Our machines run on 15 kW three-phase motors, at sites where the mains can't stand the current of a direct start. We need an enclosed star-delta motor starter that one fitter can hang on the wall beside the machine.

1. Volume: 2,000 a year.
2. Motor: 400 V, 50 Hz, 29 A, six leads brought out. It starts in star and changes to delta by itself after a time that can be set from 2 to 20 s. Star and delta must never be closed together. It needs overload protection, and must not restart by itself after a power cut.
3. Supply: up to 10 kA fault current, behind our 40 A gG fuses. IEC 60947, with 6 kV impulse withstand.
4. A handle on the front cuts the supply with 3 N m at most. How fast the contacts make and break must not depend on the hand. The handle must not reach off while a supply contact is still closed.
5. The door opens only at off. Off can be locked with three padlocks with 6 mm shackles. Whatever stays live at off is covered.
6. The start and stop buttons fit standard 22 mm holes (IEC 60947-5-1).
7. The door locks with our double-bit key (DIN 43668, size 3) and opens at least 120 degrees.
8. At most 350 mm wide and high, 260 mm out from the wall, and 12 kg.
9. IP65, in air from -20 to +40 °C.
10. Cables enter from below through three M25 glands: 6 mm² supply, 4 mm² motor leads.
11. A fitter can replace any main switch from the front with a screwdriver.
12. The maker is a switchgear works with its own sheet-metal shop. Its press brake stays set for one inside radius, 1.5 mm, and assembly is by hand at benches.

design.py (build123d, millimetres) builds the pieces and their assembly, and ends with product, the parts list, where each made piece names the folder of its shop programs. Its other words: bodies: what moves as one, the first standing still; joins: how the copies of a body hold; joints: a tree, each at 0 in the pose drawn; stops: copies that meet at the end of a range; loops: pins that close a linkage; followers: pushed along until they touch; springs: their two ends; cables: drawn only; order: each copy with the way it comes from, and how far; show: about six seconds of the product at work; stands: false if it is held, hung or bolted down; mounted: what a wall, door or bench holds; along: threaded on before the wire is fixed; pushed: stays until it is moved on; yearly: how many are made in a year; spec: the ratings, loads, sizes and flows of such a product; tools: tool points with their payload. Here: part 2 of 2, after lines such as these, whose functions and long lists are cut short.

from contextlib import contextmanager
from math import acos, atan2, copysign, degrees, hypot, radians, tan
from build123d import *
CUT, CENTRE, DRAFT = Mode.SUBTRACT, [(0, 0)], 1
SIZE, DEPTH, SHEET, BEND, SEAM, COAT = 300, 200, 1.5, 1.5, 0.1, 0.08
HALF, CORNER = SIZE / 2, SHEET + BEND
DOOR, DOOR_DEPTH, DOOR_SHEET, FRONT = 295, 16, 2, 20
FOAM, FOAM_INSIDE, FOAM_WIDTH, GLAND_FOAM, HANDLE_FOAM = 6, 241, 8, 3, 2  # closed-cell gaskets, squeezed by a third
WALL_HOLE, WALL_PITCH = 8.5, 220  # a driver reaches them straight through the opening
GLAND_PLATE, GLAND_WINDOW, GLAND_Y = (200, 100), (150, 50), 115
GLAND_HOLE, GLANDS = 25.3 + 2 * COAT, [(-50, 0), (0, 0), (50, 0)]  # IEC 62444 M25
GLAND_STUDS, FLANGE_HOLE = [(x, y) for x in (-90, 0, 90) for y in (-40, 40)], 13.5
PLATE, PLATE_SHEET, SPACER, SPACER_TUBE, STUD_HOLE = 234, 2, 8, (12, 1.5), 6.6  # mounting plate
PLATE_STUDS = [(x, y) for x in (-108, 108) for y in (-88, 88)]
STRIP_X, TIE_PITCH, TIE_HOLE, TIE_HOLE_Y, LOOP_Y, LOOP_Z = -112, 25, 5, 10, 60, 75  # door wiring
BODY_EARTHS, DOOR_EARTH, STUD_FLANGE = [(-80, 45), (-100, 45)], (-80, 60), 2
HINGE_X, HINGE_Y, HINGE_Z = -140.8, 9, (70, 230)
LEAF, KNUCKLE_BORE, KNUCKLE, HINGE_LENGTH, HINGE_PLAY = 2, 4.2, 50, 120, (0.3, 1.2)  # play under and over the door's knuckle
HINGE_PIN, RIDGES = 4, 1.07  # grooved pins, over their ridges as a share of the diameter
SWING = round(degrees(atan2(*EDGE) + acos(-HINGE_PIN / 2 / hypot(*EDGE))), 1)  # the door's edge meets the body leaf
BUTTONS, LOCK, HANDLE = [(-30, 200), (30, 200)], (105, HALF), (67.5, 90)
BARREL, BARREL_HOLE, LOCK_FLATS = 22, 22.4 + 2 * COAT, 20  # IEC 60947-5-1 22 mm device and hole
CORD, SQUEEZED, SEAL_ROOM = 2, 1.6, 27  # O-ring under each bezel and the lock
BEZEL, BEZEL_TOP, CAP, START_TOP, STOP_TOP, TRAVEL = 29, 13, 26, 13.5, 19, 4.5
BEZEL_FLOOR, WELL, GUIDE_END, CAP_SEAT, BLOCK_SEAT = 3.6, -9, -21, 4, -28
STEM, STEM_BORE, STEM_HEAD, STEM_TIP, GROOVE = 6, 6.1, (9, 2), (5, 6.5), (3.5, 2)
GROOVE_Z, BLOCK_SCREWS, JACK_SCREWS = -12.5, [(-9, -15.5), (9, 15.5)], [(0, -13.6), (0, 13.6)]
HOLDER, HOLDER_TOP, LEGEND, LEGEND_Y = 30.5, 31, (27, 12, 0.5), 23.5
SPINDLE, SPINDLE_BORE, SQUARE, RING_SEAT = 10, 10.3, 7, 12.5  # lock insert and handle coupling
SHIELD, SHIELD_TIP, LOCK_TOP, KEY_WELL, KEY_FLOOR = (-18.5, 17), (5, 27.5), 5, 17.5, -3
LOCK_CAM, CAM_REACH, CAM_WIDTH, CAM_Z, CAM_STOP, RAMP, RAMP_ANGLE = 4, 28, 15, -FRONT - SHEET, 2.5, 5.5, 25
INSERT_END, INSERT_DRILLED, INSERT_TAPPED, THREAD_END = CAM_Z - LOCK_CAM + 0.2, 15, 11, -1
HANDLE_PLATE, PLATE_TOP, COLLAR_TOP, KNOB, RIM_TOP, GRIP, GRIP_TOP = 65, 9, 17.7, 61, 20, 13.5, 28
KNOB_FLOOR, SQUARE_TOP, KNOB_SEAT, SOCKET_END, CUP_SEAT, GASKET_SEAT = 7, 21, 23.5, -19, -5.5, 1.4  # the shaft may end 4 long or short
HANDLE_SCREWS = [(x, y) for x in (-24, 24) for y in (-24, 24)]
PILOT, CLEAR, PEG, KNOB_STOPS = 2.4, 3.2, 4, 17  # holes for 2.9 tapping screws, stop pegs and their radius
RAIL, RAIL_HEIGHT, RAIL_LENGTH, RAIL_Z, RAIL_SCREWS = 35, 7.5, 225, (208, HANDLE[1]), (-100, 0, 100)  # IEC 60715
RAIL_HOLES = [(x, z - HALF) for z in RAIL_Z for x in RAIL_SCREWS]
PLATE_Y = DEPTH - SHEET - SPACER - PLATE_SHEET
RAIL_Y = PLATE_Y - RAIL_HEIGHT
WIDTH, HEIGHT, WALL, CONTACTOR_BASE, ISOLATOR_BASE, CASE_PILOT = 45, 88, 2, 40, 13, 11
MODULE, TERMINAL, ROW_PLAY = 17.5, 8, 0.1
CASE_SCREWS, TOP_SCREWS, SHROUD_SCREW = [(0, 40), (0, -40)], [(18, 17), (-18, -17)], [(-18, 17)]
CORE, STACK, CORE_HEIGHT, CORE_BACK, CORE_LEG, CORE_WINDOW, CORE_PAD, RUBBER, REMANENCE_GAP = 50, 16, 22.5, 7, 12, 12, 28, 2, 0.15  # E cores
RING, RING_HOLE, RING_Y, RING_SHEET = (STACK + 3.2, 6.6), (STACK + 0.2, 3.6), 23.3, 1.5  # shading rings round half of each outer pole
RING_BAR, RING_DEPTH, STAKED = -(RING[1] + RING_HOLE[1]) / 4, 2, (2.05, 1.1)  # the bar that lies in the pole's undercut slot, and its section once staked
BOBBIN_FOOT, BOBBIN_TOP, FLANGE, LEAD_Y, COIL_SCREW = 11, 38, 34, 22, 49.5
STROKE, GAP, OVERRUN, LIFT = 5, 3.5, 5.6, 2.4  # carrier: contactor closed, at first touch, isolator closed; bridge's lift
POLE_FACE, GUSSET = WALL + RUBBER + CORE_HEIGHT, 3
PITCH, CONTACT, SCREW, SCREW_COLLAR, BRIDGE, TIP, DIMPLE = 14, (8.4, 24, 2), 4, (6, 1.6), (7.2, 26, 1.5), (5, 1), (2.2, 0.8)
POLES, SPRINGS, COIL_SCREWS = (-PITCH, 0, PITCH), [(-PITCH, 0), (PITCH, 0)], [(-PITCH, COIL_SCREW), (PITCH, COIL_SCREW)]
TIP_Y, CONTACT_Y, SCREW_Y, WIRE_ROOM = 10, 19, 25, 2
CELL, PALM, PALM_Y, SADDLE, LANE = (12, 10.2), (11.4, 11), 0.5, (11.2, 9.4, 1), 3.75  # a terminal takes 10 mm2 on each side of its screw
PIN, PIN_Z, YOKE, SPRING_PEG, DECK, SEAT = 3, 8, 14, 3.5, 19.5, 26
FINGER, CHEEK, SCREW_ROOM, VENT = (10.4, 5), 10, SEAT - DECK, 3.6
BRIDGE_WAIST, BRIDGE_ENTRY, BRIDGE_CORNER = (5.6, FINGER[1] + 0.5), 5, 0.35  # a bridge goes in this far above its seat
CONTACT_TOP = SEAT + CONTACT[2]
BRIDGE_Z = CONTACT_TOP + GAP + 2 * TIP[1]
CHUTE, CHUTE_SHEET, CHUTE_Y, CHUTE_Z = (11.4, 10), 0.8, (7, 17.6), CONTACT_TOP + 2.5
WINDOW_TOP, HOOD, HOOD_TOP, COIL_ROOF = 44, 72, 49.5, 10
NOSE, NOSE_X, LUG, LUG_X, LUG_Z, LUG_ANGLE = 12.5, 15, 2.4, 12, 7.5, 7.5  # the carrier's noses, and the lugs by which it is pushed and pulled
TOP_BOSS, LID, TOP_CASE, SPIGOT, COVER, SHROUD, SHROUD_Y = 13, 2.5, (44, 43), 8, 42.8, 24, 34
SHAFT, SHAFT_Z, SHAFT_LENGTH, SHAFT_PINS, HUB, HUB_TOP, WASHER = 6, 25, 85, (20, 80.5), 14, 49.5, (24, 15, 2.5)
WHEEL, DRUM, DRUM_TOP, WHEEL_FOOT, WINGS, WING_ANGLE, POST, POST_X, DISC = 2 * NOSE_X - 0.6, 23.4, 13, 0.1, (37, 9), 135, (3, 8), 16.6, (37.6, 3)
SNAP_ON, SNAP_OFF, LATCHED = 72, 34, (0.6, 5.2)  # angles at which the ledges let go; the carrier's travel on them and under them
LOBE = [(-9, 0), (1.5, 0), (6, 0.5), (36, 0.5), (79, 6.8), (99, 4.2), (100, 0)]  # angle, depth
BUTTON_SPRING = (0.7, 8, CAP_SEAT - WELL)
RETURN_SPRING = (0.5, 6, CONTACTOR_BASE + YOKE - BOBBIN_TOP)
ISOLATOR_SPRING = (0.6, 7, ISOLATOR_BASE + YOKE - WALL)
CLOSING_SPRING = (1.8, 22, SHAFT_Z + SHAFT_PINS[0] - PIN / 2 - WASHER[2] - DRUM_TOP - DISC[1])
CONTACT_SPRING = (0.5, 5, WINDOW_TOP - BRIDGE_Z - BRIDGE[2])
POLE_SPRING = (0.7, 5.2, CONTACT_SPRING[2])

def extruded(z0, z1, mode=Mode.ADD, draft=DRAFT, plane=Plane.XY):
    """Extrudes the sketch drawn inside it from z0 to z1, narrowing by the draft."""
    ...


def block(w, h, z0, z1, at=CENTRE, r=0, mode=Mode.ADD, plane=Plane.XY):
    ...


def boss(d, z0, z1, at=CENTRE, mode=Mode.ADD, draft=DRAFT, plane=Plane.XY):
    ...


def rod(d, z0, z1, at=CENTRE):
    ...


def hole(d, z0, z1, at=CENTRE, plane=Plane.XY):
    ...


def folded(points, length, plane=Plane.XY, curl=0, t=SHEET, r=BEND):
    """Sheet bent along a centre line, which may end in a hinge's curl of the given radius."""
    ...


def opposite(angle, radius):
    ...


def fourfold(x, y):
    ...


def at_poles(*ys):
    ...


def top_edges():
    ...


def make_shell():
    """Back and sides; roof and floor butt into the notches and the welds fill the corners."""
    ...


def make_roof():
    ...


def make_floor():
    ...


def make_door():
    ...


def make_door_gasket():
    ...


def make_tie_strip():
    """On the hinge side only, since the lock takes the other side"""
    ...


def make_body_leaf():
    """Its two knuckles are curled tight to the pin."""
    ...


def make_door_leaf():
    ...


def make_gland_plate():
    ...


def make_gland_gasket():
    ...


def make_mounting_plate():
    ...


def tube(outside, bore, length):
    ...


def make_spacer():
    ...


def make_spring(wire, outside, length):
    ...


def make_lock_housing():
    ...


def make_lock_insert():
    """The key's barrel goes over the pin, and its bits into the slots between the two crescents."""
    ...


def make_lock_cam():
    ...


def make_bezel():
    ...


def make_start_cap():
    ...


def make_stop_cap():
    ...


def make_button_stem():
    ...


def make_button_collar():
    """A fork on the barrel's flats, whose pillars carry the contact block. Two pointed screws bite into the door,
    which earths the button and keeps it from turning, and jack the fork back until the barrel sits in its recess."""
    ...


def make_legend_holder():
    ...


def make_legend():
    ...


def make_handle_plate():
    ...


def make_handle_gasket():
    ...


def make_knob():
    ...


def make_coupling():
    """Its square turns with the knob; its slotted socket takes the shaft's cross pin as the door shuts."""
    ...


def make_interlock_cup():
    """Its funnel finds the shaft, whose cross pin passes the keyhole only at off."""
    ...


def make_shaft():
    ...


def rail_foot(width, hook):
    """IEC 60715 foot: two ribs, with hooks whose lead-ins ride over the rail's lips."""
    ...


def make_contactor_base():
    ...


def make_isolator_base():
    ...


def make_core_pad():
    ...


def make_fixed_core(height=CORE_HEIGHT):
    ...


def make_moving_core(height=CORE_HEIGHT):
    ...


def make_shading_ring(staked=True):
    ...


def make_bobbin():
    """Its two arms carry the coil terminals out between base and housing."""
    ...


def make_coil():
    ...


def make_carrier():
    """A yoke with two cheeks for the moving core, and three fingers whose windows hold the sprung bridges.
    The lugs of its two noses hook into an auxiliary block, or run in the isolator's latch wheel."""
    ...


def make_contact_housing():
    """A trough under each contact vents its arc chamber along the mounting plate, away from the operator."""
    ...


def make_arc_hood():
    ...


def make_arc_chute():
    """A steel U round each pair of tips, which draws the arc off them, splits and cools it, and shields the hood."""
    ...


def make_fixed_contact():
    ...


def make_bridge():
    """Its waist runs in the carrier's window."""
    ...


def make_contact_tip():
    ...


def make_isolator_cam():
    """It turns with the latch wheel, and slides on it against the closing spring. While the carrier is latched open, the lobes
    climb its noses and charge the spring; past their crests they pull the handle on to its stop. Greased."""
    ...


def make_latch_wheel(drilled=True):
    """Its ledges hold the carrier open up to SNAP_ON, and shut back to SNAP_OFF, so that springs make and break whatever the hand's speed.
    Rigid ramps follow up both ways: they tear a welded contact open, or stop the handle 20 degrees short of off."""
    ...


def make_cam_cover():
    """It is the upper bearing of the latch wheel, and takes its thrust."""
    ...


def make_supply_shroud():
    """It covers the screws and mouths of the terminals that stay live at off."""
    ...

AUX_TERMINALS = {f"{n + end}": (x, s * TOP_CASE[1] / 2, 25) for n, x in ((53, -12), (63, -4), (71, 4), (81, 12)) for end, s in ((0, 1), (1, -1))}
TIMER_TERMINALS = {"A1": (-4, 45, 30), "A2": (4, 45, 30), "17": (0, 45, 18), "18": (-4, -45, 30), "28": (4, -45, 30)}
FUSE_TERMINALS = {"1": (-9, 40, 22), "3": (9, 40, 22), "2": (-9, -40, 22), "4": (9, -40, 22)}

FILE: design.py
RELAY_TERMINALS = {name: (x, -93, z) for name, x, z in (("2", -PITCH, 15), ("4", 0, 15), ("6", PITCH, 15), ("95", 6, 40), ("96", 16, 40))}
BLOCK_TERMINALS = {"in": (0, 12, -16), "out": (0, -12, -16)}
STRIP_TERMINALS = {"top": (0, 24, 22), "bottom": (0, -24, 22)}


def wire_entries(terminals, front):
    """A mouth for each wire, and the well of its screw in the front face."""
    for x, y, z in terminals.values():
        way = 1 if y > 0 else -1
        hole(5, -y, 2 * way - y, [(x, z)], Plane.XZ)
        hole(4, front - 2, front + 2, [(x, y - 6 * way)])


def make_rail():
    with BuildPart() as p:
        half = [(13, 0.5 - RAIL_HEIGHT), (13, -0.5), (RAIL / 2, -0.5)]
        folded([(-y, z) for y, z in half[::-1]] + half, RAIL_LENGTH, Plane.YZ, t=1, r=0.8)
        with extruded(-RAIL_HEIGHT, 0, CUT, 0), GridLocations(25, 0, RAIL_LENGTH // 25, 1):
            SlotOverall(15, 5.3)
    return p.part


def rail_unit(width, height, depth, terminals, nose=0):
    with BuildPart() as p:
        block(width, height, 0, depth)
        rail_foot(width, width - 1)
        wire_entries(terminals, depth)
        if nose:
            block(width, 45, depth, nose)
    return p.part


def make_overload_relay():
    with BuildPart() as p:
        block(WIDTH, 48.5, -28, 47, [(0, -68.75)], 2)
        block(3, 24, CONTACT_TOP, CONTACT_TOP + WIRE_ROOM, [(x - LANE, -33) for x in POLES])  # a prong under each of the line contactor's saddles
        rod(12, 47, 49, [(-10, -61)])  # current dial
        rod(7, 47, 52, [(12, -61)])  # reset
        wire_entries(RELAY_TERMINALS, 47)
    return p.part


def make_auxiliary_block():
    with BuildPart() as p:
        block(*TOP_CASE, TOP_BOSS, 33, r=2)
        block(2 * LUG_X - 1, 18, 3.5, TOP_BOSS, [(0, 12.5), (0, -12.5)])
        hole(5.2, TOP_BOSS, 23)
        hole(CLEAR, TOP_BOSS, 33, TOP_SCREWS)
        hole(6.5, TOP_BOSS + LID, 33, TOP_SCREWS)
        wire_entries(AUX_TERMINALS, 33)
    return p.part


def make_auxiliary_slider():
    """Its grooves slide over the carrier's lugs, which drive it both ways."""
    with BuildPart() as p:
        block(WHEEL, 6, LUG_Z - 1.6, LUG_Z + LUG + 2)
        block(4, 6, LUG_Z - 0.1, LUG_Z + LUG + 0.1, opposite(0, LUG_X + 1.7), mode=CUT)
        block(SPIGOT + 1, 6, 0, LUG_Z + 1, mode=CUT)
        rod(5, LUG_Z + LUG, 23)
    return p.part


def make_contact_block():
    with BuildPart() as p:
        block(26, 39, 0, -LID, r=4)
        block(12, 24, 0, -24)
        hole(5.2, 0, -6 - TRAVEL)
        hole(CLEAR, 0, -LID, BLOCK_SCREWS)
        wire_entries(BLOCK_TERMINALS, -24)
    return p.part


def make_block_plunger():
    with BuildPart() as p:
        rod(5, -6, GUIDE_END - STEM_HEAD[1] - BLOCK_SEAT)
    return p.part


def make_screw(d, length, head, high, point=0):
    with BuildPart() as p:
        rod(head, 0, high)
        fillet(top_edges(), high / 2)
        block(head / 2, 0.8, high / 2, high, mode=CUT)
        block(0.8, head / 2, high / 2, high, mode=CUT)
        rod(d, 0, point - length)
        if point:
            boss(d, point - length, -length, draft=26)
    return p.part


def make_terminal_screw():
    screw = make_screw(SCREW, 9, 7, 3)
    with BuildPart() as p:
        block(*SADDLE[:2], 0, SADDLE[2], r=1)
        with Locations((0, 0, SADDLE[2])):
            add(screw)
    return p.part


def make_jack_screw():
    with BuildPart() as p:
        rod(3, 1.3, 8)
        boss(3, 1.3, 0, draft=45)
        with extruded(6, 8, CUT, 0):
            RegularPolygon(0.75, 6, major_radius=False)
    return p.part


def make_nut(d, flats, high, flange=0):
    with BuildPart() as p:
        with extruded(0, high, draft=0):
            RegularPolygon(flats / 2, 6, major_radius=False, rotation=30)
        if flange:
            rod(flange, 0, 1.2)
        hole(d, 0, high)
    return p.part


def make_pin(d, length, grooved=None):
    with BuildPart() as p:
        rod(d, 0, length)
        chamfer(top_edges(), d / 10)
        if grooved:
            with extruded(*grooved, draft=0), PolarLocations(d * RIDGES / 2 - 0.4, 3):
                Circle(0.4)
    return p.part


def make_o_ring(bore, cord):
    with BuildPart() as p:
        Torus((bore + cord) / 2, cord / 2)
    return p.part


def make_blanking_plug():
    with BuildPart() as p:
        rod(31, 0, -3)
        rod(25, 0, 10)  # M25 x 1.5
        block(16, 2, -3, -1.5, mode=CUT)
    return p.part


def make_wall_seal():
    """The wall screw pierces it and clamps its flange between box and wall."""
    with BuildPart() as p:
        rod(16, 0, -1.5)
        rod(WALL_HOLE, 0, SHEET)
        boss(WALL_HOLE + 1.4, SHEET, 4, draft=25)
        hole(5.5, 0, 4)
    return p.part


def make_cable_tie():
    """Its barbed foot snaps into a hole of the tie strip."""
    with BuildPart() as p:
        block(3, 13, SHEET / 2, 14, [(0, 4)])
        block(3, 11, SHEET / 2 + 1, 13, [(0, 4)], mode=CUT)
        rod(TIE_HOLE - 0.2, -SHEET / 2, SHEET / 2 + 1)
        boss(TIE_HOLE + 1, -SHEET / 2, -4, draft=25)
    return p.part


def make_stud(flange, z0, z1, top):
    with BuildPart() as p:
        rod(flange, z0, z1)
        rod(6, z1, top)  # M6
    return p.part


def make_cable_clip():
    with BuildPart() as p:
        block(20, 20, 0, 1.5, r=2)
        block(8, 6, 0, 13)
        block(5, 6, 1.5, 11.5, mode=CUT)
    return p.part


def make_ring_lug():
    with BuildPart() as p:
        rod(12, 0, 1)
        block(5, 12, 0, 1, [(0, 6)])
        block(5.5, 9, 0, 5, [(0, 15)], 1)
        hole(6.4, 0, 1)
    return p.part


# Places

def facing(x, z, y=0):
    """A frame whose z points at the operator and whose y points up."""
    return Location((x, y, z), (90, 0, 0))


def up(z):
    return Pos(0, 0, z)


def each(frames, points=CENTRE, z=0):
    return [frame * Pos(x, y, z) for frame in frames for x, y in points]


def row(x, z, widths):
    """Frames for units that stand side by side on a rail, from x on."""
    return [facing(x + sum(widths[:k]) + k * ROW_PLAY + w / 2, z, RAIL_Y) for k, w in enumerate(widths)]


FLIP, ACROSS = Rot(180, 0, 0), Rot(0, 90, 0)
middle, lock, handle = up(HALF), facing(*LOCK), facing(*HANDLE)
buttons = [facing(*at) for at in BUTTONS]
hinges = [Pos(HINGE_X, HINGE_Y, z) for z in HINGE_Z]
plate, gland = facing(0, HALF, PLATE_Y + PLATE_SHEET), Pos(0, GLAND_Y, SHEET + STUD_FLANGE)
earths = [*each([up(SHEET)], BODY_EARTHS, STUD_FLANGE), facing(*DOOR_EARTH, DOOR_SHEET + STUD_FLANGE) * Rot(0, 180, 0)]
upper = row(-102, RAIL_Z[0], [TERMINAL, WIDTH, WIDTH, WIDTH, MODULE, 2 * MODULE, TERMINAL])
lower = row(HANDLE[0] - WIDTH / 2 - 9 * (TERMINAL + ROW_PLAY), RAIL_Z[1], [TERMINAL] * 9 + [WIDTH, TERMINAL])
contactors, timer, fuses, isolator = upper[1:4], upper[4], upper[5], lower[9]  # contactors: line, delta, star
sets = [*each(contactors, z=CONTACTOR_BASE), isolator * up(ISOLATOR_BASE)]
tops = each(sets, z=HOOD_TOP)
contacts = [s * Pos(x, y, SEAT) * Rot(0, 0, 0 if y > 0 else 180) for s in sets for x, y in at_poles(SCREW_Y, -SCREW_Y)]
coil_terminals, closing_spring = each(contactors, COIL_SCREWS, BOBBIN_TOP), tops[3] * up(DRUM_TOP + DISC[1])
return_springs, isolator_springs = each(contactors, SPRINGS, BOBBIN_TOP), each([isolator], SPRINGS, WALL)
contact_springs, button_springs = each(sets, at_poles(0), BRIDGE_Z + BRIDGE[2]), each(buttons, z=WELL)
lugs = [at * Rot(0, 0, angle) for at, angle in zip(earths, (-90, 90, 0))]

if __name__ == "__main__":
    body_leaf, door_leaf, hinge_pin, spacer, rail = make_body_leaf(), make_door_leaf(), make_pin(HINGE_PIN, HINGE_LENGTH, (0, 12)), make_spacer(), make_rail()
    bezel, stem, collar, holder, legend = make_bezel(), make_button_stem(), make_button_collar(), make_legend_holder(), make_legend()
    base, core_pad, fixed_core, moving_core = make_contactor_base(), make_core_pad(), make_fixed_core(), make_moving_core()
    ring, bobbin, coil, carrier, housing = make_shading_ring(), make_bobbin(), make_coil(), make_carrier(), make_contact_housing()
    hood, contact, bridge, tip, seal = make_arc_hood(), make_fixed_contact(), make_bridge(), make_contact_tip(), make_o_ring(BARREL, CORD)
    auxiliary, slider, contact_block, plunger = make_auxiliary_block(), make_auxiliary_slider(), make_contact_block(), make_block_plunger()
    terminal, end_stop = rail_unit(TERMINAL, 48, 40, STRIP_TERMINALS), rail_unit(TERMINAL, 44, 28, {})
    stud, nut, plug, locknut, lug = make_stud(7.5, 0, 1, 20), make_nut(6, 10, 6, 14), make_blanking_plug(), make_nut(25, 32, 6), make_ring_lug()
    short_screw, handle_screw, case_screw = (make_screw(2.9, length, 5.5, 2.4, 2.3) for length in (9.5, 13, 32))
    terminal_screw, rail_screw, flanged_stud = make_terminal_screw(), make_screw(5, 10, 9.5, 3.7), make_stud(13, -STUD_FLANGE, 0, 12)
    chute, jack_screw = make_arc_chute(), make_jack_screw()
    assembly = Compound(children=[
        middle * make_shell(),  # Shell-1
        middle * make_roof(),  # Roof-1
        middle * make_floor(),  # Floor-1
        *[at * make_wall_seal() for at in each([facing(0, HALF, DEPTH)], fourfold(WALL_PITCH / 2, WALL_PITCH / 2))],  # Wall seal
        middle * make_door(),  # Door-1
        facing(0, HALF, DOOR_SHEET + FOAM) * make_door_gasket(),  # Door gasket-1
        Pos(STRIP_X, DOOR_SHEET, HALF) * make_tie_strip(),  # Tie strip-1
        *[Pos(STRIP_X, DOOR_SHEET + TIE_HOLE_Y, HALF + k * TIE_PITCH) * ACROSS * make_cable_tie() for k in (0.5, -1.5)],  # Cable tie
        Pos(SHEET - HALF, LOOP_Y, LOOP_Z + 30) * Rot(90, 90, 0) * make_cable_clip(),  # Cable clip-1
        *[at * body_leaf for at in hinges],  # Body leaf
        *[at * door_leaf for at in hinges],  # Door leaf
        *[at * up(-HINGE_LENGTH / 2) * hinge_pin for at in (hinges[0], hinges[1] * FLIP)],  # Hinge pin
        gland * make_gland_plate(),  # Gland plate-1
        gland * up(-STUD_FLANGE) * make_gland_gasket(),  # Gland gasket-1
        *[at * flanged_stud for at in each([gland], GLAND_STUDS)],  # Gland stud
        *[at * nut for at in each([gland], GLAND_STUDS, PLATE_SHEET)],  # Gland nut
        *[at * plug for at in each([gland], GLANDS)],  # Blanking plug
        *[at * locknut for at in each([gland], GLANDS, PLATE_SHEET)],  # Locknut
        plate * make_mounting_plate(),  # Mounting plate-1
        *[at * stud for at in each([plate], PLATE_STUDS, -SPACER)],  # Plate stud
        *[at * spacer for at in each([plate], PLATE_STUDS, -SPACER)],  # Spacer
        *[at * nut for at in each([plate], PLATE_STUDS, PLATE_SHEET)],  # Plate nut
        *[at * flanged_stud for at in earths],  # Earth stud
        *[at * lug for at in lugs],  # Earth lug
        *[at * nut for at in each(earths, z=1)],  # Earth nut
        *[facing(0, z, RAIL_Y) * rail for z in RAIL_Z],  # Rail
        *[at * rail_screw for at in each([plate], RAIL_HOLES, PLATE_SHEET + 1)],  # Rail screw
        *[at * FLIP * make_nut(5, 8, 5, 11.8) for at in each([plate], RAIL_HOLES)],  # Rail nut
        lock * make_lock_housing(),  # Lock housing-1
        lock * up(-DOOR_SHEET - 5) * make_nut(BARREL, 27, 5),  # Lock nut-1
        lock * make_lock_insert(),  # Lock insert-1
        lock * up(CAM_Z - LOCK_CAM) * Rot(0, 0, 90) * make_lock_cam(),  # Lock cam-1
        lock * up(CAM_Z - LOCK_CAM - 1) * tube(14.2, 4.1, 1),  # Cam washer-1
        lock * up(CAM_Z - LOCK_CAM - 1) * FLIP * make_screw(4, 10, 8, 3.1),  # Cam screw-1
        *[at * make_o_ring(SPINDLE, 1.5) for at in (lock * up(KEY_FLOOR - 1.25), handle * up(KNOB_FLOOR - 1.55))],  # Spindle O-ring
        *[at * seal for at in each([*buttons, lock], z=SQUEEZED / 2)],  # Panel seal
        *[at * holder for at in buttons],  # Legend holder
        *[at * legend for at in each(buttons, [(0, LEGEND_Y)], SQUEEZED - LEGEND[2])],  # Legend
        *[at * bezel for at in buttons],  # Bezel
        buttons[0] * make_start_cap(),  # Start cap-1
        buttons[1] * make_stop_cap(),  # Stop cap-1
        *[at * stem for at in buttons],  # Button stem
        *[at * make_o_ring(3.5, 1.5) for at in each(buttons, z=GROOVE_Z)],  # Stem O-ring
        *[at * make_spring(*BUTTON_SPRING) for at in button_springs],  # Button spring
        *[at * collar for at in buttons],  # Button collar
        *[at * FLIP * jack_screw for at in each(buttons, JACK_SCREWS, -DOOR_SHEET)],  # Jack screw
        buttons[0] * up(BLOCK_SEAT) * contact_block,  # Start block-1
        buttons[0] * up(BLOCK_SEAT) * plunger,  # Start plunger-1
        buttons[1] * up(BLOCK_SEAT) * contact_block,  # Stop block-1
        buttons[1] * up(BLOCK_SEAT) * plunger,  # Stop plunger-1
        *[at * FLIP * short_screw for at in each(buttons, BLOCK_SCREWS, BLOCK_SEAT - LID)],  # Block screw
        handle * make_handle_plate(),  # Handle plate-1
        handle * make_handle_gasket(),  # Handle gasket-1
        handle * make_knob(),  # Knob-1
        handle * make_coupling(),  # Coupling-1
        handle * up(KNOB_SEAT) * short_screw,  # Knob screw-1
        handle * make_interlock_cup(),  # Interlock cup-1
        *[at * FLIP * handle_screw for at in each([handle], HANDLE_SCREWS, CUP_SEAT)],  # Handle screw
        tops[3] * up(SHAFT_Z) * make_shaft(),  # Shaft-1
        tops[3] * Pos(-10, 0, SHAFT_Z + SHAFT_PINS[0]) * ACROSS * make_pin(PIN, 20, (6.7, 13.3)),  # Hub pin-1
        tops[3] * Pos(-8, 0, SHAFT_Z + SHAFT_PINS[1]) * ACROSS * make_pin(PIN, 16, (5.3, 10.7)),  # Shaft pin-1
        isolator * make_isolator_base(),  # Isolator base-1
        *[at * make_spring(*ISOLATOR_SPRING) for at in isolator_springs],  # Isolator spring
        tops[3] * make_latch_wheel(),  # Latch wheel-1
        tops[3] * make_isolator_cam(),  # Isolator cam-1
        closing_spring * make_spring(*CLOSING_SPRING),  # Closing spring-1
        closing_spring * up(CLOSING_SPRING[2]) * tube(*WASHER),  # Hub washer-1
        tops[3] * make_cam_cover(),  # Cam cover-1
        tops[3] * make_supply_shroud(),  # Supply shroud-1
        *[at * base for at in contactors],  # Contactor base
        *[at * core_pad for at in each(contactors, z=WALL)],  # Core pad
        *[at * fixed_core for at in each(contactors, z=WALL + RUBBER)],  # Fixed core
        *[at * Rot(0, 0, a) * Pos(0, RING_Y, POLE_FACE - RING_DEPTH) * ring for at in contactors for a in (0, 180)],  # Shading ring
        *[at * bobbin for at in contactors],  # Bobbin
        *[at * coil for at in contactors],  # Coil
        *[at * contact for at in coil_terminals],  # Coil terminal
        *[at * terminal_screw for at in each(coil_terminals, z=CONTACT[2] + WIRE_ROOM)],  # Coil screw
        *[at * make_spring(*RETURN_SPRING) for at in return_springs],  # Return spring
        *[at * FLIP * moving_core for at in each(sets[:3], z=YOKE)],  # Moving core
        *[at * ACROSS * make_pin(PIN, 2 * CHEEK, (0, 2 * CHEEK - 0.5)) for at in each(sets[:3], [(-CHEEK, 0)], PIN_Z)],  # Core pin
        *[at * carrier for at in sets],  # Carrier
        *[at * housing for at in sets],  # Contact housing
        *[at * contact for at in contacts],  # Fixed contact
        *[at * tip for at in each(contacts, [(0, TIP_Y - SCREW_Y)], CONTACT[2])],  # Fixed tip
        *[at * terminal_screw for at in each(contacts, z=CONTACT[2] + WIRE_ROOM)],  # Terminal screw
        *[at * bridge for at in each(sets, at_poles(0), BRIDGE_Z)],  # Bridge
        *[at * tip for at in each(each(sets, at_poles(0)), [(0, TIP_Y), (0, -TIP_Y)], BRIDGE_Z - TIP[1])],  # Moving tip
        *[at * make_spring(*CONTACT_SPRING) for at in contact_springs[:9]],  # Contact spring
        *[at * make_spring(*POLE_SPRING) for at in contact_springs[9:]],  # Pole spring
        *[at * chute for at in each(contacts, [(0, -SCREW_Y)], CHUTE_Z + CHUTE[1] / 2 - SEAT)],  # Arc chute
        *[at * hood for at in sets],  # Arc hood
        *[at * case_screw for at in each(sets, CASE_SCREWS, DECK + LID)],  # Case screw
        *[at * auxiliary for at in tops[:3]],  # Auxiliary block
        *[at * slider for at in tops[:3]],  # Auxiliary slider
        *[at * up(TOP_BOSS + LID) * handle_screw for at in each(tops, TOP_SCREWS) + each(tops[3:], SHROUD_SCREW)],  # Top screw
        sets[0] * make_overload_relay(),  # Overload relay-1
        timer * rail_unit(MODULE, 90, 44, TIMER_TERMINALS, 60),  # Timer-1
        fuses * rail_unit(2 * MODULE, 80, 44, FUSE_TERMINALS, 60),  # Fuse holder-1
        *[at * terminal for at in lower[2:8]],  # Motor terminal
        *[at * terminal for at in (lower[1], lower[8])],  # Earth terminal
        *[at * end_stop for at in (upper[0], upper[-1], lower[0], lower[-1])],  # End stop
    ])


# Wiring: Q isolator, KM2 line, KM3 delta, KM1 star, KT timer, FR overload, FU fuses, S1 stop, S2 start

LANES = (("", -LANE), ("b", LANE))  # a second wire lies on the other side of the screw
MAINS = {f"{2 * k + end}{b}": (x + u, y, CONTACT_TOP + 1) for k, x in enumerate(POLES) for end, y in ((1, SCREW_Y + 3), (2, -SCREW_Y - 3)) for b, u in LANES}
COIL = {f"A{k + 1}{b}": (x + u, y + 3, 1) for k, (x, y) in enumerate(COIL_SCREWS) for b, u in LANES}
DEVICES = [("Q", sets[3], MAINS), ("FR", sets[0], RELAY_TERMINALS), ("KT", timer, TIMER_TERMINALS), ("FU", fuses, FUSE_TERMINALS),
           ("S2", buttons[0] * up(BLOCK_SEAT), BLOCK_TERMINALS), ("S1", buttons[1] * up(BLOCK_SEAT), BLOCK_TERMINALS),
           *zip(("KM2", "KM3", "KM1") * 2, sets[:3] + tops[:3], [MAINS | COIL] * 3 + [AUX_TERMINALS] * 3),
           *[(name, at, STRIP_TERMINALS) for name, at in zip(("PE", "U1", "V1", "W1", "W2", "U2", "V2"), lower[1:])]]
ENDS = {f"{unit} {name}": ("door" if unit[0] == "S" else "box", (at * Pos(*spot)).position) for unit, at, spots in DEVICES for name, spot in spots.items()}
SUPPLY, WINDING, CONTROL, EARTH = (4.8, "black PVC"), (4.2, "black PVC"), (2.5, "red PVC"), (4.8, "#7cb518 PVC")  # 6, 4, 1 and 6 mm2, tri-rated for 105 C


def cable(kind, *corners):
    """A wire through (body, point) corners, which it rounds."""
    through = []
    for (body_a, a), (body_b, b) in zip(corners, corners[1:]):
        a, b = Vector(a), Vector(b)
        way = (b - a).normalized()
        through += [(body_a, a, way)] * (not through)
        through += [(body_a, a + way * 12, way), (body_b, b - way * 12, way)] if (b - a).length > 30 else [(body_a, (a + b) / 2, way)]
    return {"d": kind[0], "finish": kind[1], "through": [*through, (body_b, b, way)]}


def wire(kind, start, end, z, x=None, z_end=None):
    """From a terminal to the level z, across, and on to the other terminal; with x, by a riser there to the level z_end."""
    (body_a, a), (body_b, b), z_end = ENDS[start], ENDS[end], z_end or z
    riser = [] if x is None else [(body_a, (x, a.Y, z)), (body_b, (x, b.Y, z_end))]
    if body_a != body_b:  # down the tie strip, and in a slack loop past the hinge
        wall = x - STRIP_X - HALF + SHEET
        riser = [(body_a, (x, 16, z)), (body_a, (x, 16, LOOP_Z)), (body_a, (x + 20, 16, LOOP_Z - 20)), (body_b, (x + 20, LOOP_Y, LOOP_Z - 20)),
                 (body_b, (wall, LOOP_Y, LOOP_Z)), (body_b, (wall, LOOP_Y, z_end)), (body_b, ((wall + b.X) / 2, LOOP_Y, z_end))]
    return cable(kind, (body_a, a), (body_a, (a.X, a.Y, z)), *riser, (body_b, (b.X, b.Y, z_end)), (body_b, b))


def lug_end(k, body):
    return [(body, (lugs[k] * Pos(0, y, 2.5)).position) for y in (19.5, 32)]


cables = [
    *[wire(SUPPLY, f"Q {2 * k + 2}", f"KM2 {2 * k + 1}", 28 + 6 * k, 132 - 6 * k, 288 - 6 * k) for k in range(3)],
    *[wire(WINDING, f"KM2 {2 * k + 1}b", f"KM3 {2 * k + 1}", 256 + 5 * k) for k in range(3)],
    *[wire(WINDING, f"KM3 {2 * k + 2}b", f"KM1 {2 * k + 2}", 160 - 5 * k) for k in range(3)],
    wire(WINDING, "KM1 1", "KM1 3", 256), wire(WINDING, "KM1 5b", "KM1 3b", 256),  # star point
    wire(WINDING, "KM3 1b", "FU 1", 272), wire(WINDING, "KM3 5b", "FU 3", 272),
    *[wire(WINDING, f"FR {2 * k + 2}", f"{name} top", 94 + 5 * k, -34 - 5 * k, 128 + 5 * k) for k, name in enumerate(("U1", "V1", "W1"))],
    *[wire(WINDING, f"KM3 {2 * k + 2}", f"{name} top", 136 + 5 * k) for k, name in enumerate(("W2", "U2", "V2"))],
    *[wire(CONTROL, *run) for run in [
        ("S1 out", "FU 2", 174, -103, 156), ("S1 in", "S2 in", 226),
        ("S2 in", "KM2 53", 230, -109, 246), ("S2 out", "KM2 54", 178, -106, 172), ("KM2 54", "KM2 64", 176), ("KM2 64", "KM1 54", 168),
        ("KM1 54", "KT 17", 164, 101, 272), ("KT 17", "KT A1", 264), ("KT 18", "KM3 72", 146), ("KT 28", "KM1 72", 154),
        ("KM3 71", "KM1 A1", 293), ("KM1 71", "KM3 A1", 295), ("KM1 53", "KM2 63", 250), ("KM2 63", "KM2 A1", 293),
        ("KT A2", "KM1 A2b", 282), ("KM1 A2", "KM3 A2b", 278), ("KM3 A2", "KM2 A2b", 282), ("KM2 A2", "FR 95", 278, -118, 102),
        ("FR 96", "FU 4", 102, -42, 153)]],
    *[cable((1, "red PVC"), *[("box", (at * Pos(*spot)).position) for spot in ((x * 0.8, 13, -6), (x, LEAD_Y, -6), (x, LEAD_Y, 3), (x, 33, 0))])
      for at in sets[:3] for x, _ in SPRINGS],  # coil leads
    cable(EARTH, ENDS["PE top"], ("box", ENDS["PE top"][1] + (0, 0, 10)), ("box", (-36, 159, 123)), ("box", (-36, 159, 45)), ("box", (-36, 45, 20)), *lug_end(0, "box")[::-1]),
    cable(EARTH, *lug_end(2, "door"), ("door", (-80, 17, 135)), ("door", (-102, 19, 135)), ("door", (-102, 19, LOOP_Z)),
          ("box", (-100, 80, 35)), ("box", (-137, 80, 30)), ("box", (-137, 45, 25)), *lug_end(1, "box")[::-1]),
]


# Product

def made(material, finish, *names, **more):
    return {name: {"folder": name.lower().replace(" ", "_"), "material": material, "finish": finish, **more} for name in names}


def bought(what, *names, **more):
    return {name: {"bought": what, **more} for name in names}


def unit(what, grams, *names, finish="#d8d8d4 plastic"):
    return bought(what, names[0], material=POLYAMIDE, finish=finish, grams=grams) | bought(what, *names[1:], material=POLYAMIDE, finish="black plastic", grams=1)


def thread(d, pitch, z0, z1, male=True):
    return [{"male": male, "d": d, "pitch": pitch, "from": [0, 0, z0], "to": [0, 0, z1]}]


def some(piece, count, lot=0):
    return [f"{piece}-{lot * count + k + 1}" for k in range(count)]


def one(*pieces, lot=0):
    return [f"{piece}-{lot + 1}" for piece in pieces]


def put(copies, way=None, travel=None, **more):
    return {"put": [copies] if isinstance(copies, str) else copies, **({"from": way, "travel": travel} if way else {}), **more}


def group(name, *steps):
    return {"group": name, "steps": steps}


def slide(name, on, at, span, way, **more):
    return {"name": name, "type": "slide", "on": on, "moves": name, "at": at.position, "axis": way, "range": [0, span], **more}


def hinge(name, on, at, span, way, **more):
    return slide(name, on, at, span, way, **more) | {"type": "hinge"}


def springs(piece, places, size, ends):
    return [{"copy": f"{piece}-{k + 1}", "from": [a, at.position], "to": [b, (at * up(size[2])).position]} for k, (at, (a, b)) in enumerate(zip(places, ends))]


OUT, IN, UP, DOWN, LEFT, RIGHT = (0, -1, 0), (0, 1, 0), (0, 0, 1), (0, 0, -1), (-1, 0, 0), (1, 0, 0)
PAINT, POLYAMIDE = "#cbc5b9 paint", "PA6-GF30 V0"
SWITCHES, PUSHES = ("line", "delta", "star", "isolator"), ("Start", "Stop")
LOCK_THREAD = thread(BARREL, 1.5, THREAD_END, CAM_Z + 0.2 - CAM_STOP)
ROWS = [["End stop-1", *some("Contactor base", 3), "Timer-1", "Fuse holder-1", "End stop-2"],
        ["End stop-3", "Earth terminal-1", *some("Motor terminal", 6), "Earth terminal-2", "Isolator base-1", "End stop-4"]]


def switch_steps(k):
    """Builds contactor k, or the isolator, on the bench."""
    def mine(piece, count=1):
        return some(piece, count, k)

    magnet = [group(f"magnet {k}", put(mine("Fixed core")), put(mine("Shading ring", 2), OUT, 10)),
              group(f"coil {k}", put(mine("Bobbin")), put(mine("Coil"), in_place="wound"), put(mine("Coil terminal", 2), OUT, 15), put(mine("Coil screw", 2), OUT, 20)),
              group(f"armature {k}", put(mine("Carrier")), put(mine("Moving core"), IN, 20), put(mine("Core pin"), RIGHT, 35)),
              put(mine("Contactor base")), put(mine("Core pad"), OUT, 40), put(f"@magnet {k}", OUT, 40), put(f"@coil {k}", OUT, 40),
              put(mine("Return spring", 2), OUT, 20), put(f"@armature {k}", OUT, 40)]
    by_hand = [put("Isolator base-1"), put(some("Isolator spring", 2), OUT, 20), put(mine("Carrier"), OUT, 30)]
    drive = [put("Latch wheel-1", OUT, 20, turn={"at": tops[3].position, "axis": IN, "angle": SNAP_ON + 0.5}),
             *[put(c, OUT, 60) for c in one("Isolator cam", "Closing spring", "Hub washer", "Shaft")], put("Hub pin-1", RIGHT, 40), put("Cam cover-1", OUT, 115)]
    top = [put(mine("Auxiliary block") + mine("Auxiliary slider"), DOWN, 70)] if k < 3 else drive
    tipped = [*[group(c, put(c), put(t, OUT, 5)) for c, t in zip(mine("Fixed contact", 6), mine("Fixed tip", 6))],
              *[group(b, put(b), put(some("Moving tip", 2, 3 * k + n), IN, 5)) for n, b in enumerate(mine("Bridge", 3))]]
    return group(SWITCHES[k], *tipped, *(magnet if k < 3 else by_hand), put(mine("Contact housing"), OUT, 65),
                 *[put("@" + c, OUT, 40) for c in mine("Fixed contact", 6)], *[put("@" + b, path=[[0, -BRIDGE_ENTRY, 0], [0, 0, -60]]) for b in mine("Bridge", 3)],
                 put(mine("Contact spring", 3) if k < 3 else some("Pole spring", 3), DOWN, 50), put(mine("Terminal screw", 6) + mine("Arc chute", 6), OUT, 45),
                 put(mine("Arc hood"), OUT, 45), put(mine("Case screw", 2), OUT, 75), *top, put(mine("Top screw", 2), OUT, 110))


def button_steps(k):
    name = PUSHES[k]
    return [group(name + " stem", put(one("Button stem", lot=k)), put(one("Stem O-ring", lot=k), OUT, 30)),
            group(name, put(one("Bezel", lot=k)), put(f"@{name} stem", IN, 40), put(one("Button spring", lot=k), OUT, 30), put(f"{name} cap-1", OUT, 20)),
            put("@" + name, OUT, 35), put(one("Button collar", lot=k), path=[[0, -1.2, 0], [-26, 0, 0], [0, 60, 0]]), put(some("Jack screw", 2, k), IN, 55),
            put(one(f"{name} block", f"{name} plunger"), IN, 20), put(some("Block screw", 2, k), IN, 40)]


product = {
    "name": "Enclosed star-delta motor starter",
    "yearly": 2000,
    "pieces": {
        **made("steel DC01", PAINT, "Shell", "Roof", "Floor", "Door", "Tie strip", "Gland plate"),
        **made("mild steel S235", PAINT, "Body leaf", "Door leaf"),
        **made("galvanised steel DX51D", "zinc steel", "Mounting plate"),
        **made("mild steel S235", "zinc steel", "Spacer", "Lock cam", "Shaft"),
        **made("foam", "dark grey foam", "Door gasket", "Gland gasket", "Handle gasket"),  # closed-cell EPDM
        **made("rubber EPDM", "black rubber", "Core pad"),

        **made("PA6-GF30", "#66666f plastic", "Lock housing", threads=LOCK_THREAD),
        **made("zinc", "#2a2a28 paint", "Lock insert"),
        **made("zinc", "chrome", "Bezel"),
        **made("PA6 V0", "#17735a plastic", "Start cap"),
        **made("PA6 V0", "#cf2428 plastic", "Stop cap"),
        **made("brass C360", "brass", "Button stem"),
        **made("zinc", "zinc", "Button collar"),
        **made("ABS", "black plastic", "Legend holder"),
        **made("ABS", "#dcd8dc plastic", "Legend"),
        **made(POLYAMIDE, "#e6b90c plastic", "Handle plate", "Supply shroud"),
        **made(POLYAMIDE, "#cc3033 plastic", "Knob"),
        **made(POLYAMIDE, "black plastic", "Coupling", "Interlock cup", "Latch wheel", "Carrier", "Bobbin"),
        **made("acetal (POM)", "white plastic", "Isolator cam"),
        **made(POLYAMIDE, "dark grey plastic", "Contactor base", "Isolator base", "Contact housing"),
        **made(POLYAMIDE, "light grey plastic", "Arc hood", "Cam cover"),
        **made("electrical steel M400-50A", "steel", "Fixed core", "Moving core"),
        **made("copper winding", "copper", "Coil"),
        **made("copper ETP", "copper", "Shading ring", set=True),
        **made("copper ETP", "copper", "Bridge"),
        **made("steel DC01", "nickel", "Arc chute"),
        **made("brass C260", "silver", "Fixed contact", "Coil terminal", folder="fixed_contact"),
        **made("silver contact AgSnO2", "silver", "Fixed tip", "Moving tip", folder="contact_tip"),
        **made("spring steel", "steel", "Return spring", "Isolator spring", "Closing spring", "Contact spring", "Pole spring"),
        **made("stainless steel 304", "stainless steel", "Button spring"),
        **bought("ISO13918 PT weld stud M6x20, copper plated", "Plate stud", material="mild steel S235", finish="copper", threads=thread(6, 1, 1, 20)),
        **bought("large-flange weld stud M6x12, copper plated", "Gland stud", "Earth stud", material="mild steel S235", finish="copper", threads=thread(6, 1, 0, 12)),
        **bought("DIN6923 serrated flange nut M6", "Gland nut", "Plate nut", "Earth nut", material="steel", finish="zinc steel", threads=thread(6, 1, 0, 6, False)),
        **bought("DIN6923 serrated flange nut M5", "Rail nut", material="steel", finish="zinc steel", threads=thread(5, 0.8, 0, 5, False)),
        **bought("membrane grommet for an 8.5 hole, IP67", "Wall seal", material="rubber EPDM", finish="black rubber"),
        **bought("blanking plug M25x1.5 with sealing lip, IP68", "Blanking plug", material="PA6", finish="light grey plastic", threads=thread(25, 1.5, 0, 10)),
        **bought("gland locknut M25x1.5", "Locknut", material="PA6", finish="light grey plastic", threads=thread(25, 1.5, 0, 6, False)),
        **bought("panel nut M22x1.5", "Lock nut", material="steel", finish="zinc steel", threads=thread(BARREL, 1.5, 0, 5, False)),
        **bought("push-mount cable tie for a 5 mm hole", "Cable tie", material="PA6", finish="white plastic"),
        **bought("self-adhesive cable clip", "Cable clip", material="PA6", finish="white plastic"),
        **bought("crimp ring lug M6, 6 mm2", "Earth lug", material="copper", finish="tin"),
        **bought("DIN rail 35x7.5 slotted, 225 long", "Rail", material="galvanised steel DX51D", finish="zinc steel"),
        **bought("terminal screw M4x9 with captive rocking saddle", "Terminal screw", "Coil screw", material="steel", finish="zinc steel", threads=thread(SCREW, 0.7, 0, -8)),
        **bought("ISO4027 cone-point set screw M3x8", "Jack screw", material="steel", finish="zinc steel", threads=thread(3, 0.5, 1.3, 8)),
        **bought("ISO7092 washer M14", "Hub washer", material="steel", finish="zinc steel"),
        **bought("ISO7045 M5x10", "Rail screw"),
        **bought("ISO7045 M4x10", "Cam screw"),
        **bought("NFE 25-511 L serrated conical lock washer M4", "Cam washer", material="steel", finish="zinc steel"),
        **bought("TAPPING 2.9x9.5", "Block screw", "Knob screw"),
        **bought("TAPPING 2.9x13", "Handle screw", "Top screw"),
        **bought("TAPPING 2.9x32", "Case screw"),
        **bought(f"grooved hinge pin {HINGE_PIN}x{HINGE_LENGTH}", "Hinge pin", material="stainless steel 303", finish="stainless steel"),
        **bought("ISO8742 centre-grooved pin 3x16", "Shaft pin", material="steel", finish="zinc steel"),
        **bought("ISO8742 centre-grooved pin 3x20", "Hub pin", material="steel", finish="zinc steel"),
        **bought("ISO8740 grooved pin 3x20", "Core pin", material="steel", finish="zinc steel"),
        **bought("ORING 22x2", "Panel seal"),
        **bought("ORING 10x1.5", "Spindle O-ring"),
        **bought("ORING 3.5x1.5", "Stem O-ring"),
        **unit("pushbutton contact block 1 NO, 400 V 3 A", 12, "Start block", "Start plunger", finish="green plastic"),
        **unit("pushbutton contact block 1 NC, 400 V 3 A", 12, "Stop block", "Stop plunger", finish="red plastic"),
        **unit("auxiliary contact block 2 NO 2 NC, 400 V 3 A, linked contacts, hooked to the carrier", 45, "Auxiliary block", "Auxiliary slider"),
        **unit("thermal overload relay 14-23 A, class 10, 400 V, 6 W", 160, "Overload relay"),
        **unit("star-delta timer relay 1-30 s, 50 ms pause, 400 V, 1 W", 85, "Timer"),
        **unit("two-pole fuse holder with 10x38 fuses 2 A, 400 V", 130, "Fuse holder"),
        **unit("rail terminal block 6 mm2, 41 A", 14, "Motor terminal", finish="grey plastic"),
        **unit("earth terminal block 6 mm2, its foot bonds to the rail", 22, "Earth terminal", finish="#9cb81c plastic"),
        **unit("rail end clip", 8, "End stop", finish="grey plastic"),
    },
    "bodies": {
        "box": ["Shell-1"],
        "door": [*one("Door", "Door gasket", "Tie strip", "Lock housing", "Lock nut", "Handle plate", "Handle gasket", "Interlock cup", "Start block", "Stop block"),
                 *[c for piece in ("Door leaf", "Cable tie", "Legend holder", "Legend", "Bezel", "Button collar", "Button spring", "Spindle O-ring") for c in some(piece, 2)],
                 *some("Panel seal", 3), *some("Block screw", 4), *some("Jack screw", 4), *some("Handle screw", 4), *one("Earth stud", "Earth nut", "Earth lug", lot=2)],
        "lock": one("Lock insert", "Lock cam", "Cam washer", "Cam screw"),
        "handle": one("Knob", "Coupling", "Knob screw"),
        "shaft": one("Shaft", "Latch wheel", "Closing spring", "Hub washer", "Hub pin", "Shaft pin"),
        "cam": ["Isolator cam-1"],
        **{name.lower(): [f"{name} cap-1", *one("Button stem", "Stem O-ring", lot=k)] for k, name in enumerate(PUSHES)},
        **{name.lower() + " contact": [f"{name} plunger-1"] for name in PUSHES},
        **{name: one("Carrier", "Moving core", "Core pin", lot=k) for k, name in enumerate(SWITCHES[:3])},
        **{name + " auxiliary": one("Auxiliary slider", lot=k) for k, name in enumerate(SWITCHES[:3])},
        "isolator": ["Carrier-4"],
        **{name + " bridges": some("Bridge", 3, k) + some("Moving tip", 6, k) for k, name in enumerate(SWITCHES)},  # each floats on its own spring
    },
    "joins": [
        # Seams and corners are TIG-welded tight and dressed flush, the body leaves along their heels; no beads are drawn
        *[[c, "Shell-1", "weld"] for c in one("Roof", "Floor") + some("Body leaf", 2) + some("Plate stud", 4)],
        *[[c, "Floor-1", "weld"] for c in some("Gland stud", 6) + some("Earth stud", 2)],
        *[[c, "Door-1", "weld"] for c in some("Door leaf", 2) + ["Tie strip-1", "Earth stud-3"]],  # the leaves by TIG along toe and ends, the strip by spot welds
        ["Door gasket-1", "Door-1", "glue"], ["Cable clip-1", "Shell-1", "glue"],
        *[[c, "Shell-1", "snap"] for c in some("Wall seal", 4)],
        *[[c, "Tie strip-1", "snap"] for c in some("Cable tie", 2)],
        *[[*one("Hinge pin", "Body leaf", lot=k), "press"] for k in range(2)],
        *[[*one("Legend", "Legend holder", lot=k), "glue"] for k in range(2)],
        *[[f"Button stem-{k + 1}", f"{name} cap-1", "press"] for k, name in enumerate(PUSHES)],
        *[[c, "Shaft-1", "press"] for c in one("Hub pin", "Shaft pin")],
        *[[*one("Core pin", "Carrier", lot=k), "press"] for k in range(3)],
        *[[*one("Coil", "Bobbin", lot=k), "glue"] for k in range(3)],  # varnished on
        *[[c, f"Fixed core-{k // 2 + 1}", "stake"] for k, c in enumerate(some("Shading ring", 6))],
        *[[*one("Fixed tip", "Fixed contact", lot=k), "solder"] for k in range(24)],  # all tips are silver-brazed
        *[[c, f"Bridge-{k // 2 + 1}", "solder"] for k, c in enumerate(some("Moving tip", 24))],
        *[[c, f"Rail-{k + 1}", "snap"] for k, copies in enumerate(ROWS) for c in copies],
    ],
    "joints": [
        hinge("door", "box", hinges[0], SWING, DOWN, holds_by="hand"),  # at 0 it squeezes its gasket, though not yet locked
        hinge("lock", "door", lock, 90, IN, holds_by=["Spindle O-ring-1", "Lock insert-1"]),  # at 90 the gasket also presses the cam on the flange
        hinge("handle", "door", handle, 90, IN, holds_by=["Spindle O-ring-2", "Coupling-1"]),  # with the door shut the isolator's cam holds it too
        hinge("shaft", "box", tops[3], 90, IN, holds_by=["Carrier-4", "Isolator cam-1"]),
        *[slide(name.lower() + part, "door", at, TRAVEL, IN) for name, at in zip(PUSHES, buttons) for part in ("", " contact")],
        *[slide(name + part, "box", at, STROKE, IN) for name, at in zip(SWITCHES, tops[:3]) for part in ("", " auxiliary")],
        slide("isolator", "box", tops[3], OVERRUN, IN),
        slide("cam", "shaft", closing_spring, max(depth for _, depth in LOBE), OUT),
        *[slide(name + " bridges", name, at, LIFT, OUT) for name, at in zip(SWITCHES, tops)],
    ],
    "stops": [
        {"joint": "door", "at": SWING, "between": one("Door", "Body leaf")},
        *[{"joint": joint, "at": at, "between": pair} for at in (0, 90)
          for joint, *pair in (("lock", "Lock cam-1", "Lock housing-1"), ("handle", "Knob-1", "Handle plate-1"), ("shaft", "Latch wheel-1", "Arc hood-4"))],
        *[{"joint": name.lower(), "at": at, "between": [copy, f"Bezel-{k + 1}"]} for k, name in enumerate(PUSHES)
          for at, copy in ((0, f"Button stem-{k + 1}"), (TRAVEL, f"{name} cap-1"))],
        *[{"joint": name, "at": 0, "between": one("Carrier", "Contact housing", lot=k)} for k, name in enumerate(SWITCHES[:3])],
        *[{"joint": name, "at": STROKE, "between": one("Moving core", "Fixed core", lot=k)} for k, name in enumerate(SWITCHES[:3])],
    ],
    "loops": [{"type": "slot", "between": [name + " auxiliary", name], "at": (at * Pos((LUG_X + NOSE_X) / 2, 0, LUG_Z + LUG / 2)).position, "axis": RIGHT, "along": UP}
              for name, at in zip(SWITCHES, tops[:3])],
    "followers": [
        {"joint": "shaft", "between": ["Shaft pin-1", "Coupling-1"], "pushed": True},
        {"joint": "isolator", "between": ["Carrier-4", "Latch wheel-1"], "pushed": True},  # the latest that it can move: its springs throw it ahead of the ramps
        {"joint": "cam", "between": ["Isolator cam-1", "Carrier-4"], "toward": -1},
        *[{"joint": name + " bridges", "between": [f"Moving tip-{6 * k + 1}", f"Fixed tip-{6 * k + 1}"], "toward": -1} for k, name in enumerate(SWITCHES)],
        *[{"joint": name.lower() + " contact", "between": [f"{name} plunger-1", f"Button stem-{k + 1}"], "toward": -1} for k, name in enumerate(PUSHES)],
    ],
    "springs": [
        *springs("Button spring", button_springs, BUTTON_SPRING, [("door", "start"), ("door", "stop")]),
        *springs("Return spring", return_springs, RETURN_SPRING, [("box", name) for name in SWITCHES for _ in SPRINGS]),
        *springs("Isolator spring", isolator_springs, ISOLATOR_SPRING, [("box", "isolator")] * 2),
        *springs("Closing spring", [closing_spring], CLOSING_SPRING, [("cam", "shaft")]),
        *springs("Contact spring", contact_springs[:9], CONTACT_SPRING, [(name + " bridges", name) for name in SWITCHES for _ in POLES]),
        *springs("Pole spring", contact_springs[9:], POLE_SPRING, [("isolator bridges", "isolator")] * 3),
    ],
    "cables": cables,
    "order": [
        put("Shell-1"), put("Roof-1", UP, 50), put("Floor-1", DOWN, 50), put(some("Body leaf", 2), LEFT, 40),
        put(some("Plate stud", 4), OUT, 220),
        put(some("Gland stud", 6) + some("Earth stud", 2), path=[[0, 0, 50], [0, -200, 0]]),
        group("gland", put("Gland plate-1"), put(some("Blanking plug", 3), DOWN, 20), put(some("Locknut", 3), UP, 20)),
        *[put(copies, path=[[0, 0, 50], [0, -200, 0]]) for copies in ("Gland gasket-1", "@gland", some("Gland nut", 6), some("Earth lug", 2), some("Earth nut", 2))],
        put(some("Wall seal", 4), IN, 10), put(some("Spacer", 4), OUT, 220), put("Cable clip-1", path=[[40, 0, 0], [0, -100, 0]]),
        group("chassis", *map(switch_steps, range(4)), put("Mounting plate-1"), put(some("Rail", 2), OUT, 20), put(some("Rail screw", 6), OUT, 25), put(some("Rail nut", 6), IN, 15),
              *[put(c, OUT, 130) for c in ["@" + name for name in SWITCHES] + [c for copies in ROWS for c in copies if "base" not in c]],
              put("Overload relay-1", path=[[0, 0, -22], [0, -130, 0]]),
              put("Shaft pin-1", RIGHT, 70), put("Supply shroud-1", OUT, 140), put("Top screw-9", OUT, 110)),
        put("@chassis", OUT, 220), put(some("Plate nut", 4), OUT, 220),
        group("door", put("Door-1"), put([*some("Door leaf", 2), "Tie strip-1", "Earth stud-3"], IN, 30), put("Door gasket-1", IN, 30),
              put("Earth lug-3", IN, 30), put("Earth nut-3", IN, 30), put(some("Cable tie", 2), path=[[8, 0, 0], [0, 30, 0]]),
              put([*some("Panel seal", 3), "Handle gasket-1"], OUT, 10), put(some("Legend holder", 2), OUT, 10), put(some("Legend", 2), OUT, 10),
              put("Lock housing-1", OUT, 35), put("Lock nut-1", IN, 35), put("Spindle O-ring-1", OUT, 20), put("Lock insert-1", OUT, 35),
              *[put(c, IN, 20) for c in one("Lock cam", "Cam washer", "Cam screw")], *button_steps(0), *button_steps(1),
              put("Handle plate-1", OUT, 30), put("Coupling-1", IN, 80), put("Interlock cup-1", IN, 60), put(some("Handle screw", 4), IN, 65),
              *[put(c, OUT, 35) for c in ("Spindle O-ring-2", "Knob-1", "Knob screw-1")]),
        put("@door", OUT, 80), put("Hinge pin-1", DOWN, 130), put("Hinge pin-2", UP, 130),
    ],
    "show": [
        {"move": {"door": 120}, "seconds": 1.6},
        {"move": {"door": 0}, "seconds": 1.4},
        {"move": {"lock": 90}, "seconds": 0.5},
        {"move": {"handle": 90}, "seconds": 0.7},
        {"move": {"start": TRAVEL, "star": STROKE}, "seconds": 0.3},
        {"move": {"line": STROKE}, "seconds": 0.2},
        {"move": {"start": 0}, "seconds": 0.3},
        {"move": {"star": 0}, "seconds": 0.2},
        {"move": {"delta": STROKE}, "seconds": 0.2},
        {"move": {"stop": TRAVEL, "line": 0, "delta": 0}, "seconds": 0.4},
        {"move": {"stop": 0}, "seconds": 0.3},
        {"move": {"handle": 0}, "seconds": 0.6},
    ],
    "stands": False,
    "mounted": ["Shell-1"],
    "spec": {  # the fault current holds behind the installer's upstream fuses, 40 A gG at most
        "size": [SIZE, DEPTH + GRIP_TOP, SIZE], "volts": 400, "amps": 29, "hz": 50, "ka": 10, "watts_lost": 25, "cooling": "AN", "ip": "IP65", "grams": 10000,
        "mates": [*[[c, "DIN rail"] for c in some("Rail", 2)], *[[c, "DIN foot"] for c in one("Contactor base", "Isolator base", "Timer")],
                  *[["Door-1", "22 mm hole", at.position, OUT] for at in buttons], ["Bezel-1", "22 mm device"],
                  *[["Gland plate-1", "gland hole M25", at.position, DOWN] for at in each([gland], GLANDS)], ["Earth stud-1", "stud M6", earths[0].position, UP]],
        "swap": {"pull": OUT, "grip": "Contactor base-2", "release": "tab of the sprung rail catch", "live": False, "tools": True},
        "work": [{"drive": "handle", "by": "hand", "out": "isolator", "travel": STROKE}, {"drive": "start", "by": "finger", "out": "start contact", "travel": TRAVEL}],
        "loads": [{"joint": "handle", "newton_metres": 2.3}],
    },
}
